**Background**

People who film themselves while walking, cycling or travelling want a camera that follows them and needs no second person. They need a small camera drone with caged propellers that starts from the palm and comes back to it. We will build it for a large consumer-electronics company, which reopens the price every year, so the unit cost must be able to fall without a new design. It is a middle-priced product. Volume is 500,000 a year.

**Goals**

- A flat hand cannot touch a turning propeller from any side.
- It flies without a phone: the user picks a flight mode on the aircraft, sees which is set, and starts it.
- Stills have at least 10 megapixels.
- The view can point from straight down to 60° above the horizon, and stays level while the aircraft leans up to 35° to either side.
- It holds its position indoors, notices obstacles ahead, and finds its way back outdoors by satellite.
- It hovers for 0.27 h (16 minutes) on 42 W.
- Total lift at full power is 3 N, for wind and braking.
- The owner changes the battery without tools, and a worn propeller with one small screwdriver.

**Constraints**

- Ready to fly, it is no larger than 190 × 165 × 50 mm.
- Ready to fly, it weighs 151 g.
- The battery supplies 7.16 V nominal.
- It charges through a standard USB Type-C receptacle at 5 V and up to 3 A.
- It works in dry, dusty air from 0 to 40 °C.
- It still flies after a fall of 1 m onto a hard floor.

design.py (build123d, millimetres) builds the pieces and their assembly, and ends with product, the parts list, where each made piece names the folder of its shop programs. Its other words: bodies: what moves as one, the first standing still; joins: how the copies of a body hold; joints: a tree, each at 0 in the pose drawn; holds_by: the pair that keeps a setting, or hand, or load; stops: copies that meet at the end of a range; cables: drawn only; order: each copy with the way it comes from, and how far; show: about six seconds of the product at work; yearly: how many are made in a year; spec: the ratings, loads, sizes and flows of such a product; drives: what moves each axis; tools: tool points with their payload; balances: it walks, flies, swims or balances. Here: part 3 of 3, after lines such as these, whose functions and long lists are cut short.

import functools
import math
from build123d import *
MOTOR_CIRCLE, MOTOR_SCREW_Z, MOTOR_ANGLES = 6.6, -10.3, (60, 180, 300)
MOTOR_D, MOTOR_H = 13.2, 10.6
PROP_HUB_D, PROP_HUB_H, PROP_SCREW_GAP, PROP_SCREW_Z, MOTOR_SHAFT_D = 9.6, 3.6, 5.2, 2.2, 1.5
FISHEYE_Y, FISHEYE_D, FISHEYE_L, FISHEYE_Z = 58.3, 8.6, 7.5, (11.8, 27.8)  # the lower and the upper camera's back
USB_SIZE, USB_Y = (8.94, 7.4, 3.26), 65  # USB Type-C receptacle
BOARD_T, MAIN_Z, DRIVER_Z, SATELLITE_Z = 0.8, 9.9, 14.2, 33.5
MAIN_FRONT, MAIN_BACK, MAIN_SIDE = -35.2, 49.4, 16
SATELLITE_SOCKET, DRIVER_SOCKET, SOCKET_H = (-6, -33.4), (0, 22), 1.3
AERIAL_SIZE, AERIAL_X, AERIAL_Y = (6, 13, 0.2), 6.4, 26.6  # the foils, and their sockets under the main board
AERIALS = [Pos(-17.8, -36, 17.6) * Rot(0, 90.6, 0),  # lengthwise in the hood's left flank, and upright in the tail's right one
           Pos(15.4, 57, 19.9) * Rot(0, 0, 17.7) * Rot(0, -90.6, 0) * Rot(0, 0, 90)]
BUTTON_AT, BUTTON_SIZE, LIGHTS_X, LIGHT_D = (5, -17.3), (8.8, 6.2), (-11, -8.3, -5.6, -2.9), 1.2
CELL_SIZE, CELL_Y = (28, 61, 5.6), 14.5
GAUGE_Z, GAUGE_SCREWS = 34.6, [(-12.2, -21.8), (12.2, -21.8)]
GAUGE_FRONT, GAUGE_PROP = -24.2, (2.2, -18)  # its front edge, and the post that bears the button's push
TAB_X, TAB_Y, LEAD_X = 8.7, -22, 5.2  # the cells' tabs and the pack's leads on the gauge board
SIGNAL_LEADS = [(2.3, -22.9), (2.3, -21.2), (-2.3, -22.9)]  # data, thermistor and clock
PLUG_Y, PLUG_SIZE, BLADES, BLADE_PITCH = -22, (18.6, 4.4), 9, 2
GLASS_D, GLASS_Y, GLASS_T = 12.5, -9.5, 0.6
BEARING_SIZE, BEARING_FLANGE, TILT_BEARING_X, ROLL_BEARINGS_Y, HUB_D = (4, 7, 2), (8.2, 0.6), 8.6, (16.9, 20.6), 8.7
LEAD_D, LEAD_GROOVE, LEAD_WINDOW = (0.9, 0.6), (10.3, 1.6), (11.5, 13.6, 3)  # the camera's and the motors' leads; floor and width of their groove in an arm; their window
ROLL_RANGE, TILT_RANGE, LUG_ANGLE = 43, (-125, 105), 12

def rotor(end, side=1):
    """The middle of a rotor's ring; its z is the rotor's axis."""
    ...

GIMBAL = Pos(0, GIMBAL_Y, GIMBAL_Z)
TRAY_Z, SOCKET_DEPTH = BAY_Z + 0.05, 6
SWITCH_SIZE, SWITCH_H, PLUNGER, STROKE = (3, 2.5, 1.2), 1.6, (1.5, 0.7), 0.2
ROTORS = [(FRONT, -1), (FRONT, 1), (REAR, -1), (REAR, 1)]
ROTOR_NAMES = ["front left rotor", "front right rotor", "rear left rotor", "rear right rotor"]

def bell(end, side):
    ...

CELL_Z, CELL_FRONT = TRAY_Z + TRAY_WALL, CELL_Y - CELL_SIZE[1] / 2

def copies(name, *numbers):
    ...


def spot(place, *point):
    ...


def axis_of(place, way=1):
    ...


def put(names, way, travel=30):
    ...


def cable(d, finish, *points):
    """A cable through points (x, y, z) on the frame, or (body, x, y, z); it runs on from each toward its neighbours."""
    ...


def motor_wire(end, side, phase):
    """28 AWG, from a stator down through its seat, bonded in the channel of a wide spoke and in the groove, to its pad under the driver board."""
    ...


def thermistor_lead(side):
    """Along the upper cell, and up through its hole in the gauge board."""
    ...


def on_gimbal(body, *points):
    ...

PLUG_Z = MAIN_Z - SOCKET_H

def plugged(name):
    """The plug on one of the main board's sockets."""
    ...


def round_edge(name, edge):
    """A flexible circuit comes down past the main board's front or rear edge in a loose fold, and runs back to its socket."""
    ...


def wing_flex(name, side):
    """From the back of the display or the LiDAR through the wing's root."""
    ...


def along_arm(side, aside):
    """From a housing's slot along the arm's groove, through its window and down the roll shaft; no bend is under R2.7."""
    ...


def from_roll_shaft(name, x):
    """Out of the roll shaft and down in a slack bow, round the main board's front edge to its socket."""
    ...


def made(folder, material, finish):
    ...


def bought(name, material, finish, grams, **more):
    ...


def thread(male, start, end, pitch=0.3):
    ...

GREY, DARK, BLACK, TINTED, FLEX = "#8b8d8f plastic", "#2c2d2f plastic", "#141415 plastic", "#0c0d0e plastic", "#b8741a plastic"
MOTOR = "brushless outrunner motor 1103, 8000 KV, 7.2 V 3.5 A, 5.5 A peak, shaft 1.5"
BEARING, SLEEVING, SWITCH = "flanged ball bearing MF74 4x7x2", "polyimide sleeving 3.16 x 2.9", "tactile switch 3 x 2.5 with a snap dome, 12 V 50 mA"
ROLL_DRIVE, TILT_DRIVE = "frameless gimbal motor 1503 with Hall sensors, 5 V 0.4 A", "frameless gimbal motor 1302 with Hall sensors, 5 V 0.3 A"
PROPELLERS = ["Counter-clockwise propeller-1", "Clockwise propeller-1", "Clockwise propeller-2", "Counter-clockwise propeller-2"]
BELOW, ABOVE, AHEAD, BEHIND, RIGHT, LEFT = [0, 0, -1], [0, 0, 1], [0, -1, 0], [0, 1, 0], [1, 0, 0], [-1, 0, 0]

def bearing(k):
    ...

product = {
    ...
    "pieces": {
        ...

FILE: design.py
        "Display window": made("display_window", "PC", TINTED),
        "Lidar window": made("lidar_window", "PC", TINTED),
        "Emitter window": made("emitter_window", "PC", TINTED),
        "Ranger window": made("ranger_window", "PC", TINTED),
        "Ranger gasket": made("ranger_gasket", "foam", "black rubber"),
        "Fisheye bracket": made("fisheye_bracket", "PA6-GF30", BLACK),
        "Satellite board": made("satellite_board", "FR4", BLACK),
        "Driver board": made("driver_board", "FR4", BLACK),
        "Main board": made("main_board", "FR4", BLACK),
        "Gauge board": made("gauge_board", "FR4", BLACK),
        "Shield can": made("shield_can", "nickel silver", "nickel silver"),
        "Thermal pad": made("thermal_pad", "silicone", "#58a8d8 rubber"),
        "Heat sink": made("heat_sink", "aluminium A380", "aluminium"),
        "Battery tray": made("battery_tray", "PC-ABS V0", GREY),
        "Battery lid": made("battery_lid", "PC-ABS V0", GREY),
        "Battery latch": made("battery_latch", "acetal (POM)", "#77797b plastic"),
        "Battery button": made("battery_button", "PC-ABS", GREY),
        "Light guide": made("light_guide", "PC", "clear"),
        "Gimbal carrier": made("gimbal_carrier", "PA6-GF30", BLACK),
        "Damper": made("damper", "silicone", "black rubber"),
        "Gimbal mount": made("gimbal_mount", "PA6-GF30", BLACK),
        "Yoke": made("yoke", "PA6-GF30", DARK),
        "Tilt flag": made("tilt_flag", "stainless steel 304", "stainless steel"),
        "Motor cap": made("motor_cap", "PA6", DARK),
        "Idler cap": made("idler_cap", "PA6", DARK),
        "Roll shaft": made("roll_shaft", "stainless steel 304", "stainless steel"),
        "Tilt pin": made("tilt_pin", "stainless steel 304", "stainless steel"),
        "Camera shell": made("camera_shell", "PC-ABS", DARK),
        "Camera back": made("camera_back", "aluminium A380", "#2c2d2f paint"),
        "Motor stator": bought(MOTOR, "copper", "#6b3a1c paint", 2.1, threads=[thread(False, spot(Rot(0, 0, a), MOTOR_CIRCLE / 2, 0, 0), spot(Rot(0, 0, a), MOTOR_CIRCLE / 2, 0, 2.1)) for a in MOTOR_ANGLES]),
        "Motor bell": bought(MOTOR, "steel", "#1b1b1c paint", 1.7, threads=[thread(False, [0, y, MOTOR_H], [0, y, MOTOR_H - 2.2]) for y in (-PROP_SCREW_GAP / 2, PROP_SCREW_GAP / 2)]),
        "Roll stator": bought(ROLL_DRIVE, "copper", "copper", 1.5),
        "Roll rotor": bought(ROLL_DRIVE, "steel", "blackened steel", 1.2),
        "Tilt stator": bought(TILT_DRIVE, "copper", "copper", 0.7),
        "Tilt rotor": bought(TILT_DRIVE, "steel", "blackened steel", 0.4),
        "Bearing inner ring": bought(BEARING, "steel", "steel", 0.1),
        "Bearing outer ring": bought(BEARING, "steel", "steel", 0.2),
        "Tilt sleeve": bought(SLEEVING, "plastic", FLEX, 0.01),
        "Roll sleeve": bought(SLEEVING, "plastic", FLEX, 0.01),
        "Camera module": bought("camera module 1/2 inch 12 MP f/2.2 with inertial sensor, 0.5 W", "plastic", "#1a1c1c plastic", 2.6),
        "Cover glass": bought("coated cover glass 12.5 x 0.6", "glass", "#3f5c52 glass", 0.2),
        "Fisheye camera": bought("fisheye camera module 200 deg, 0.2 W", "plastic", TINTED, 0.7),
        "Display": bought("OLED display module 0.69 inch, 3.3 V 0.1 W", "glass", BLACK, 0.6),
        "Lidar": bought("time-of-flight LiDAR module 60 x 60 deg, 3.3 V 0.4 W", "plastic", BLACK, 0.9),
        "Ranger": bought("infrared time-of-flight ranger 4.6 x 2 on a spacer board, 3.3 V", "plastic", BLACK, 0.08),
        "USB socket": bought("USB Type-C receptacle with two screw ears, on a flexible circuit, 5 V 3 A", "stainless steel", "stainless steel", 0.8),
        "Wi-Fi antenna": bought("self-adhesive foil antenna 2.4 and 5.8 GHz", "plastic", BLACK, 0.1),
        "Patch antenna": bought("ceramic satellite patch antenna 15 x 15 x 2", "ceramic", "#c9a58a plastic", 1.8),
        "Processor": bought("vision and flight processor with memory, BGA 12 x 12, 1.8 W", "plastic", BLACK, 0.4),
        "Cell": bought("lithium-ion pouch cell 562861, 3.58 V 1.606 Ah, 15 C", "aluminium", "aluminium", 19),
        "Cell thermistor": bought("film NTC thermistor 10k with two leads", "plastic", FLEX, 0.03),

        "Power switch": bought(SWITCH, "plastic", BLACK, 0.02),
        "Switch plunger": bought(SWITCH, "plastic", BLACK, 0.002),
        "Battery socket": bought("blade battery receptacle, 9 poles, pitch 2, 8 A a pole", "plastic", BLACK, 0.5),
        "Battery plug": bought("blade battery header, 9 poles, pitch 2, 8 A a pole", "plastic", BLACK, 0.5),
        "Screw": {"bought": "TAPPING 1.4x4", "finish": "blackened steel"},
        "Long screw": {"bought": "TAPPING 1.4x7", "finish": "blackened steel"},
        "Motor screw": bought("pan head screw M1.4x3, cross recess, with locking patch", "steel", "blackened steel", 0.06, threads=[thread(True, [0, 0, 0], [0, 0, -3])]),
        "Propeller screw": bought("pan head screw M1.4x4, cross recess, with locking patch", "steel", "blackened steel", 0.07, threads=[thread(True, [0, 0, 0], [0, 0, -4])]),
        "Belly screw": bought("thread-rolling pan head screw M1.4x4 for light metal, cross recess", "steel", "blackened steel", 0.07, threads=[thread(True, [0, 0, 0], [0, 0, -4], -0.3)]),
    },
    "bodies": {
        # The battery lifts out when both latches are pinched in, and the gimbal's mount floats on its dampers; both count as fixed to the frame
        "frame": ["Frame-1"],
        **{name: [f"Motor bell-{k + 1}", PROPELLERS[k], *copies("Propeller screw", 2 * k + 1, 2 * k + 2)] for k, name in enumerate(ROTOR_NAMES)},
        "yoke": ["Yoke-1", "Roll rotor-1", "Roll shaft-1", "Roll sleeve-1", "Tilt stator-1", "Motor cap-1", "Idler cap-1", *copies("Bearing inner ring", 3, 4), *copies("Bearing outer ring", 1, 2)],
        "camera": ["Camera shell-1", "Camera back-1", "Camera module-1", "Cover glass-1", "Tilt rotor-1", "Tilt flag-1", "Tilt sleeve-1", *copies("Tilt pin", 1, 2), *copies("Bearing inner ring", 1, 2)],
        "button": ["Switch plunger-1", "Battery button-1"],  # the button lies loose on the plunger
    },
    "joins": [
        *([name, "Frame-1", "snap"] for name in ("Right guard-1", "Left guard-1", "Battery latch-1", "Battery latch-2")),
        *([name, "Frame-1", "glue"] for name in ("Display bezel-1", "Lidar bezel-1", "Wi-Fi antenna-1", "Wi-Fi antenna-2")),
        *([name, "Display bezel-1", "glue"] for name in ("Display window-1", "Display-1")),
        *([name, "Lidar bezel-1", "glue"] for name in ("Lidar window-1", "Emitter window-1", "Lidar-1")),
        ["Ranger window-1", "Belly cover-1", "glue"],  # the keypad lies trapped between the belly's flank and the main board's edge
        *([name, "Fisheye bracket-1", "glue"] for name in ("Fisheye camera-1", "Fisheye camera-2")), ["Ranger gasket-1", "Ranger window-1", "glue"],
        *([name, "Main board-1", "solder"] for name in ("Processor-1", "Shield can-1", "Ranger-1")),
        ["Patch antenna-1", "Satellite board-1", "solder"], ["Battery plug-1", "Driver board-1", "solder"], ["Power switch-1", "Gauge board-1", "solder"],
        ["Thermal pad-1", "Heat sink-1", "glue"],  # it clings by its own tack
        # The battery's case is welded by ultrasound; the energy director, which melts away, isn't drawn
        ["Battery lid-1", "Battery tray-1", "weld"], ["Cell-1", "Battery tray-1", "glue"], ["Cell-2", "Cell-1", "glue"], ["Battery socket-1", "Battery tray-1", "glue"],
        ["Cell thermistor-1", "Cell-2", "glue"], ["Light guide-1", "Battery lid-1", "glue"], *([name, "Battery tray-1", "press"] for name in copies("Battery latch", 1, 2)),
        *([name, plate, "snap"] for name in copies("Damper", 1, 2, 3, 4) for plate in ("Gimbal carrier-1", "Gimbal mount-1")),
        *([name, "Gimbal mount-1", "glue"] for name in ("Roll stator-1", *copies("Bearing outer ring", 3, 4))),
        *([name, "Yoke-1", "glue"] for name in ("Roll rotor-1", "Roll shaft-1", "Tilt stator-1", "Motor cap-1", "Idler cap-1", *copies("Bearing outer ring", 1, 2))),
        ["Roll sleeve-1", "Roll shaft-1", "glue"], ["Tilt sleeve-1", "Tilt pin-2", "glue"], ["Tilt flag-1", "Tilt pin-2", "weld"],  # by laser
        # Each outer bearing is pressed on its pin or shaft first, by its inner ring, and then slid into its seat; the yoke's shoulder, on an anvil, backs the front roll bearing.
        # Shaft and pins are ground to k5 for the bearings and drawn at their nominal size
        *([name, "Roll shaft-1", "press"] for name in copies("Bearing inner ring", 3, 4)),
        *([name, f"Tilt pin-{k}", join] for k in (1, 2) for name, join in (("Camera shell-1", "glue"), (f"Bearing inner ring-{k}", "press"))),
        ["Tilt rotor-1", "Tilt pin-1", "glue"], ["Cover glass-1", "Camera shell-1", "glue"], ["Camera back-1", "Camera shell-1", "glue"], ["Camera module-1", "Camera back-1", "glue"],
    ],
    "joints": [
        *({"name": name, "type": "hinge", "on": "frame", "moves": name, "at": spot(rotor(*at), 0, 0, 0), "axis": axis_of(rotor(*at))} for name, at in zip(ROTOR_NAMES, ROTORS)),
        {"name": "roll", "type": "hinge", "on": "frame", "moves": "yoke", "at": spot(GIMBAL, 0, ROLL_BEARINGS_Y[1], 0), "axis": AHEAD, "range": [-ROLL_RANGE, ROLL_RANGE]},
        {"name": "tilt", "type": "hinge", "on": "yoke", "moves": "camera", "at": spot(GIMBAL, 0, 0, 0), "axis": LEFT, "range": list(TILT_RANGE)},
        {"name": "power button", "type": "slide", "on": "frame", "moves": "button", "at": [*BUTTON_AT, GAUGE_Z + BOARD_T + SWITCH_SIZE[2]], "axis": BELOW, "range": [0, STROKE],
         "holds_by": ["Power switch-1", "Switch plunger-1"]},
    ],
    "stops": [{"joint": "roll", "at": way * ROLL_RANGE, "between": ["Yoke-1", "Gimbal mount-1"]} for way in (-1, 1)]
             + [{"joint": "tilt", "at": limit, "between": ["Tilt flag-1", "Yoke-1"]} for limit in TILT_RANGE],
    # The centre of mass lies 3 ahead of the rotors' middle: in hover a front rotor lifts 0.46 N at 22,700 rpm with 3.7 mN m and 3.4 A, a rear one 0.38 N with 3.1 mN m and 2.9 A.
    # Each gives 0.75 N at 29,000 rpm with 6.1 mN m and 5.5 A.
    "drives": [
        *({"joint": name, "by": [f"Motor stator-{k + 1}", f"Motor bell-{k + 1}"], "rated": 0.0039, "peak": 0.0063, "speed": 174000} for k, name in enumerate(ROTOR_NAMES)),
        # The gimbal's motors follow the airframe's turns at up to 600 deg/s, on 0.2 V of back-EMF; the user tilts the view at 100 deg/s.
        {"joint": "roll", "by": ["Roll stator-1", "Roll rotor-1"], "rated": 0.003, "peak": 0.005, "speed": 600},
        {"joint": "tilt", "by": ["Tilt stator-1", "Tilt rotor-1"], "rated": 0.001, "peak": 0.002, "speed": 600},
    ],
    "tools": [{"on": "Camera shell-1", "at": spot(GIMBAL, 0, GLASS_Y, 0), "payload_kg": 0}],
    "balances": True,
    # Pack rail, 7.16 V (8.6 full), 7 A in hover and 19 A peak: cells, the gauge board's fuse and high-side switches, three blades a pole, driver board.
    # The battery's button has the gauge chip open and close those switches; there is no other stop. Three more blades carry its bus and a thermistor for the charger.
    # Each rotor motor, 5.5 A peak: its own three-phase bridge on the driver board, by three wires.
    # Pack rail, 1.4 A out and 1.5 A of charge in, to the main board by a flexible circuit that also carries the bridges' commands, the gauge's bus and the thermistor.
    # 5 V, 1.2 A of 2, from a converter on the main board: the roll and tilt bridges, and a module for the processor's 0.9, 1.1 and 1.8 V; each gimbal motor has a lead of seven wires for its phases and Hall sensors.
    # 3.3 V, 1.2 A of 2, from a second converter: radio, flash memory, flight controller, ranger, and camera, fisheye cameras, LiDAR, display and satellite board, each by its lead.
    # USB, 5 V, 3 A: the tail's socket, by a flexible circuit with ten contacts a pole to the main board's charger.
    # The camera's lead is a loose bundle of 16 micro-coaxial wires that twists along the tilt pin's and the roll shaft's bores; its plug, 2.4 x 0.8 across, is threaded through them lengthwise.
    "cables": [
        *(motor_wire(*at, phase) for at in ROTORS for phase in range(3)),
        cable(LEAD_D[0], "black rubber", *on_gimbal("camera", (-5.45, 0, 0), (-6.2, 0, 0)), *on_gimbal("yoke", (-9, -0.6, 0), (-10.91, 0.19, 0), (-11.7, 2.1, 0), (-11.7, 3.8, 0)),
              *along_arm(-1, 0.4), *from_roll_shaft("camera", -0.4)),
        cable(LEAD_D[1], "black rubber", *on_gimbal("yoke", (10.8, 6.7, 0)), *along_arm(1, 0.5), *from_roll_shaft("tilt", 0.5)),
        cable(LEAD_D[1], "black rubber", *on_gimbal("frame", (0, 21, -7), (0, 22.4, -7), (-1.4, 24, -7.6)), *from_roll_shaft("roll", 0)[4:]),
        wing_flex("display", -1), wing_flex("lidar", 1),
        cable(0.2, FLEX, (*SATELLITE_SOCKET, SATELLITE_Z - SOCKET_H), (-5, -34.6, 30), (-4.4, -35.6, 22), (-4.4, -35.8, 15), (-4.2, MAIN_FRONT - 1.2, MAIN_Z), (-4.2, MAIN_FRONT, PLUG_Z - 0.3),
              (-4.6, -30, PLUG_Z - 0.3), plugged("satellite")),
        cable(0.2, FLEX, (*DRIVER_SOCKET, DRIVER_Z - SOCKET_H), *((x, DRIVER_SOCKET[1], z) for x, z in ((-6, 12.7), (-15.4, 12.6), (-16.9, 11.4), (-16.8, PLUG_Z + 0.9), (-15.8, PLUG_Z))), plugged("drivers")),
        cable(0.2, FLEX, (0, 56.3, FISHEYE_Z[1] - 0.1), (0, 56.3, 18), (0, 55.6, 16.2), (-3.4, 53, 14), *round_edge("upper fisheye", MAIN_BACK)),
        cable(0.2, FLEX, (3, 53.9, FISHEYE_Z[0] - 0.5), (5, 53, 12.4), *round_edge("lower fisheye", MAIN_BACK)),
        cable(0.2, FLEX, (1, USB_Y - USB_SIZE[1] - 0.1, 15.2), (0.8, 54, 14.4), *round_edge("usb", MAIN_BACK)),
        cable(0.8, "black rubber", spot(AERIALS[0], 2, -5, 0.6), (-16.8, -40.4, 13), (-15.4, -37.6, 9.8), (-14.9, -34, 9), (-14.2, -29.6, 8.9), (-11.4, -27.6, 9), (-11.2, -22, 9), (-11.2, 20, 9),
              (-10.4, 25, 9), (-AERIAL_X - 1.4, AERIAL_Y, 8.3)),
        cable(0.8, "black rubber", spot(AERIALS[1], 1.6, 5.4, 0.6), (14.8, 53.4, 12), (13.2, 49.6, 9), (11.2, 44, 8.8), (9, 38, 8.6), (8, 31, 8.4), (AERIAL_X, AERIAL_Y + 1.4, 8.3)),
        *(cable(1.8, finish, (x, TAB_Y, GAUGE_Z - 0.9), (x, PLUG_Y, TRAY_Z + SOCKET_DEPTH + 0.9)) for x, finish in ((LEAD_X, "red rubber"), (-LEAD_X, "black rubber"))),
        *(cable(0.4, "white rubber", (x, y, GAUGE_Z - 0.2), (x, y, 30.5), ((1 - k) * BLADE_PITCH, PLUG_Y, TRAY_Z + SOCKET_DEPTH + 0.2)) for k, (x, y) in enumerate(SIGNAL_LEADS)),
        *(cable(0.2, "nickel", (x, CELL_FRONT - 0.1, z), (x, CELL_FRONT - 1, z + 1.2), (x, CELL_FRONT - 1.4, 31), (x, CELL_FRONT - 3, 32.2), (x, GAUGE_FRONT + 0.6, 32.8), (x, GAUGE_FRONT - 0.7, GAUGE_Z + 0.2),
                (x, GAUGE_FRONT + 0.2, GAUGE_Z + BOARD_T + 0.4), (x, TAB_Y - 0.4, GAUGE_Z + BOARD_T + 0.15))
          for x, z in ((x, CELL_Z + CELL_SIZE[2] * (k + 0.5)) for x, k in ((-TAB_X, 0), (-0.5, 0), (0.5, 1), (TAB_X, 1)))),
        thermistor_lead(-1), thermistor_lead(1),
    ],
    "order": [
        {"group": "motor pin", "steps": [{"put": ["Tilt pin-1"]}, put(bearing(1), LEFT)]},
        {"group": "idler pin", "steps": [{"put": ["Tilt pin-2"]}, put("Tilt flag-1", LEFT), put("Tilt sleeve-1", LEFT), put(bearing(2), RIGHT)]},
        {"group": "roll spindle", "steps": [{"put": ["Roll shaft-1"]}, put("Roll sleeve-1", BEHIND), put(bearing(4), AHEAD)]},
        {"group": "head", "steps": [
            {"put": ["Camera back-1"]}, put("Camera module-1", AHEAD), put("Camera shell-1", AHEAD), put("Cover glass-1", AHEAD)]},
        {"group": "roll link", "steps": [{"put": ["Yoke-1"]}, put("Tilt stator-1", RIGHT), put("Roll rotor-1", BEHIND)]},
        # The camera's lead is threaded through the left housing and the idler pin; then it and the tilt motor's lead are laid in the arms and through the roll shaft, and the caps go on.
        {"group": "gimbal", "steps": [
            {"put": ["Gimbal mount-1"]}, put("Roll stator-1", AHEAD), put(bearing(3), AHEAD), put("@roll link", AHEAD), put("@roll spindle", BEHIND),
            put("@head", AHEAD), put("@motor pin", RIGHT), put("@idler pin", LEFT), put("Tilt rotor-1", RIGHT), put("Motor cap-1", RIGHT), put("Idler cap-1", LEFT),
            put(copies("Damper", 1, 2, 3, 4), BELOW), put("Gimbal carrier-1", BELOW)]},
        {"group": "satellite", "steps": [{"put": ["Satellite board-1"]}, put("Patch antenna-1", ABOVE)]},
        {"group": "tail sensors", "steps": [{"put": ["Fisheye bracket-1"]}, put("Fisheye camera-2", ABOVE)]},
        {"group": "display", "steps": [{"put": ["Display bezel-1"]}, put("Display window-1", AHEAD), put("Display-1", BEHIND)]},
        {"group": "lidar", "steps": [{"put": ["Lidar bezel-1"]}, put(["Lidar window-1", "Emitter window-1"], AHEAD), put("Lidar-1", BEHIND)]},
        {"group": "drivers", "steps": [{"put": ["Driver board-1"]}, put("Battery plug-1", ABOVE)]},
        {"group": "computer", "steps": [{"put": ["Main board-1"]}, put(["Processor-1", "Shield can-1", "Ranger-1"], BELOW)]},
        {"group": "cooler", "steps": [{"put": ["Heat sink-1"]}, put("Thermal pad-1", ABOVE)]},
        {"group": "belly", "steps": [{"put": ["Belly cover-1"]}, put("Keypad-1", LEFT, 10), put("Ranger window-1", ABOVE), put("Ranger gasket-1", ABOVE)]},
        {"group": "gauge", "steps": [{"put": ["Gauge board-1"]}, put(["Power switch-1", "Switch plunger-1"], ABOVE)]},
        {"group": "battery top", "steps": [{"put": ["Battery lid-1"]}, put(["Battery button-1", "Light guide-1"], BELOW)]},
        # Tabs and leads are soldered on the gauge board's top before the lid goes on.
        {"group": "battery", "steps": [
            {"put": ["Battery tray-1"]}, put("Battery socket-1", ABOVE), put(copies("Battery latch", 1, 2), ABOVE), put("Cell-1", ABOVE), put("Cell-2", ABOVE),
            put("Cell thermistor-1", ABOVE), put("@gauge", ABOVE), put(copies("Screw", 12, 13), ABOVE), put("@battery top", ABOVE)]},
        {"put": ["Frame-1"]},
        *({"put": [f"Wi-Fi antenna-{k}"], "path": [axis_of(place, 1.2), [0, 0, -30]]} for k, place in enumerate(AERIALS, 1)),
        put("@satellite", BELOW, 45), put(copies("Screw", 1, 2), BELOW, 45),
        put("@tail sensors", BELOW, 45), put(copies("Screw", 3, 4), BELOW), put("USB socket-1", BELOW), put(copies("Screw", 14, 15), BELOW), put("Fisheye camera-1", BELOW),
        put("@gimbal", BELOW, 45), put(copies("Screw", 5, 6, 7, 8), BELOW),
        put("@display", AHEAD), put("@lidar", AHEAD),
        *(step for k, at in enumerate(ROTORS) for step in (
            put([f"Motor stator-{k + 1}", f"Motor bell-{k + 1}"], axis_of(rotor(*at))), put(copies("Motor screw", 3 * k + 1, 3 * k + 2, 3 * k + 3), axis_of(rotor(*at), -1)))),
        put("@drivers", BELOW), put(copies("Screw", 9, 10, 11), BELOW),
        # The frame lies on its back: the leads hang out round the main board, and are plugged into its open underside before the heat sink covers them.
        put("@computer", BELOW), put("@cooler", BELOW), put(copies("Long screw", 1, 2, 3, 4), BELOW),
        put("@belly", BELOW), put(copies("Belly screw", *range(1, 7)), BELOW),
        *(step for k, at in enumerate(ROTORS) for step in (
            put(PROPELLERS[k], axis_of(rotor(*at))), put(copies("Propeller screw", 2 * k + 1, 2 * k + 2), axis_of(rotor(*at))))),
        put("Right guard-1", ABOVE), put("Left guard-1", ABOVE), put("@battery", ABOVE),
    ],
    "show": [
        {"move": {**{name: way * turns for name, way in zip(ROTOR_NAMES, (1, -1, -1, 1))}, **gimbal}, "seconds": 1.2, "steady": True}
        for turns, gimbal in ((720, {"tilt": 60}), (2160, {"tilt": -90}), (3600, {"tilt": -20, "roll": 35}), (5040, {"roll": -35}), (6480, {"tilt": 0, "roll": 0}))
    ],
    "spec": {"size": [171, 147, 41], "grams": 151, "volts": 7.16, "watts": 42, "run_hours": 0.27,
             "loads": [{"on": name, "newtons": 0.75, "way": axis_of(rotor(*at)), "at": spot(bell(*at), 0, 0, MOTOR_H)} for name, at in zip(PROPELLERS, ROTORS)]},
}
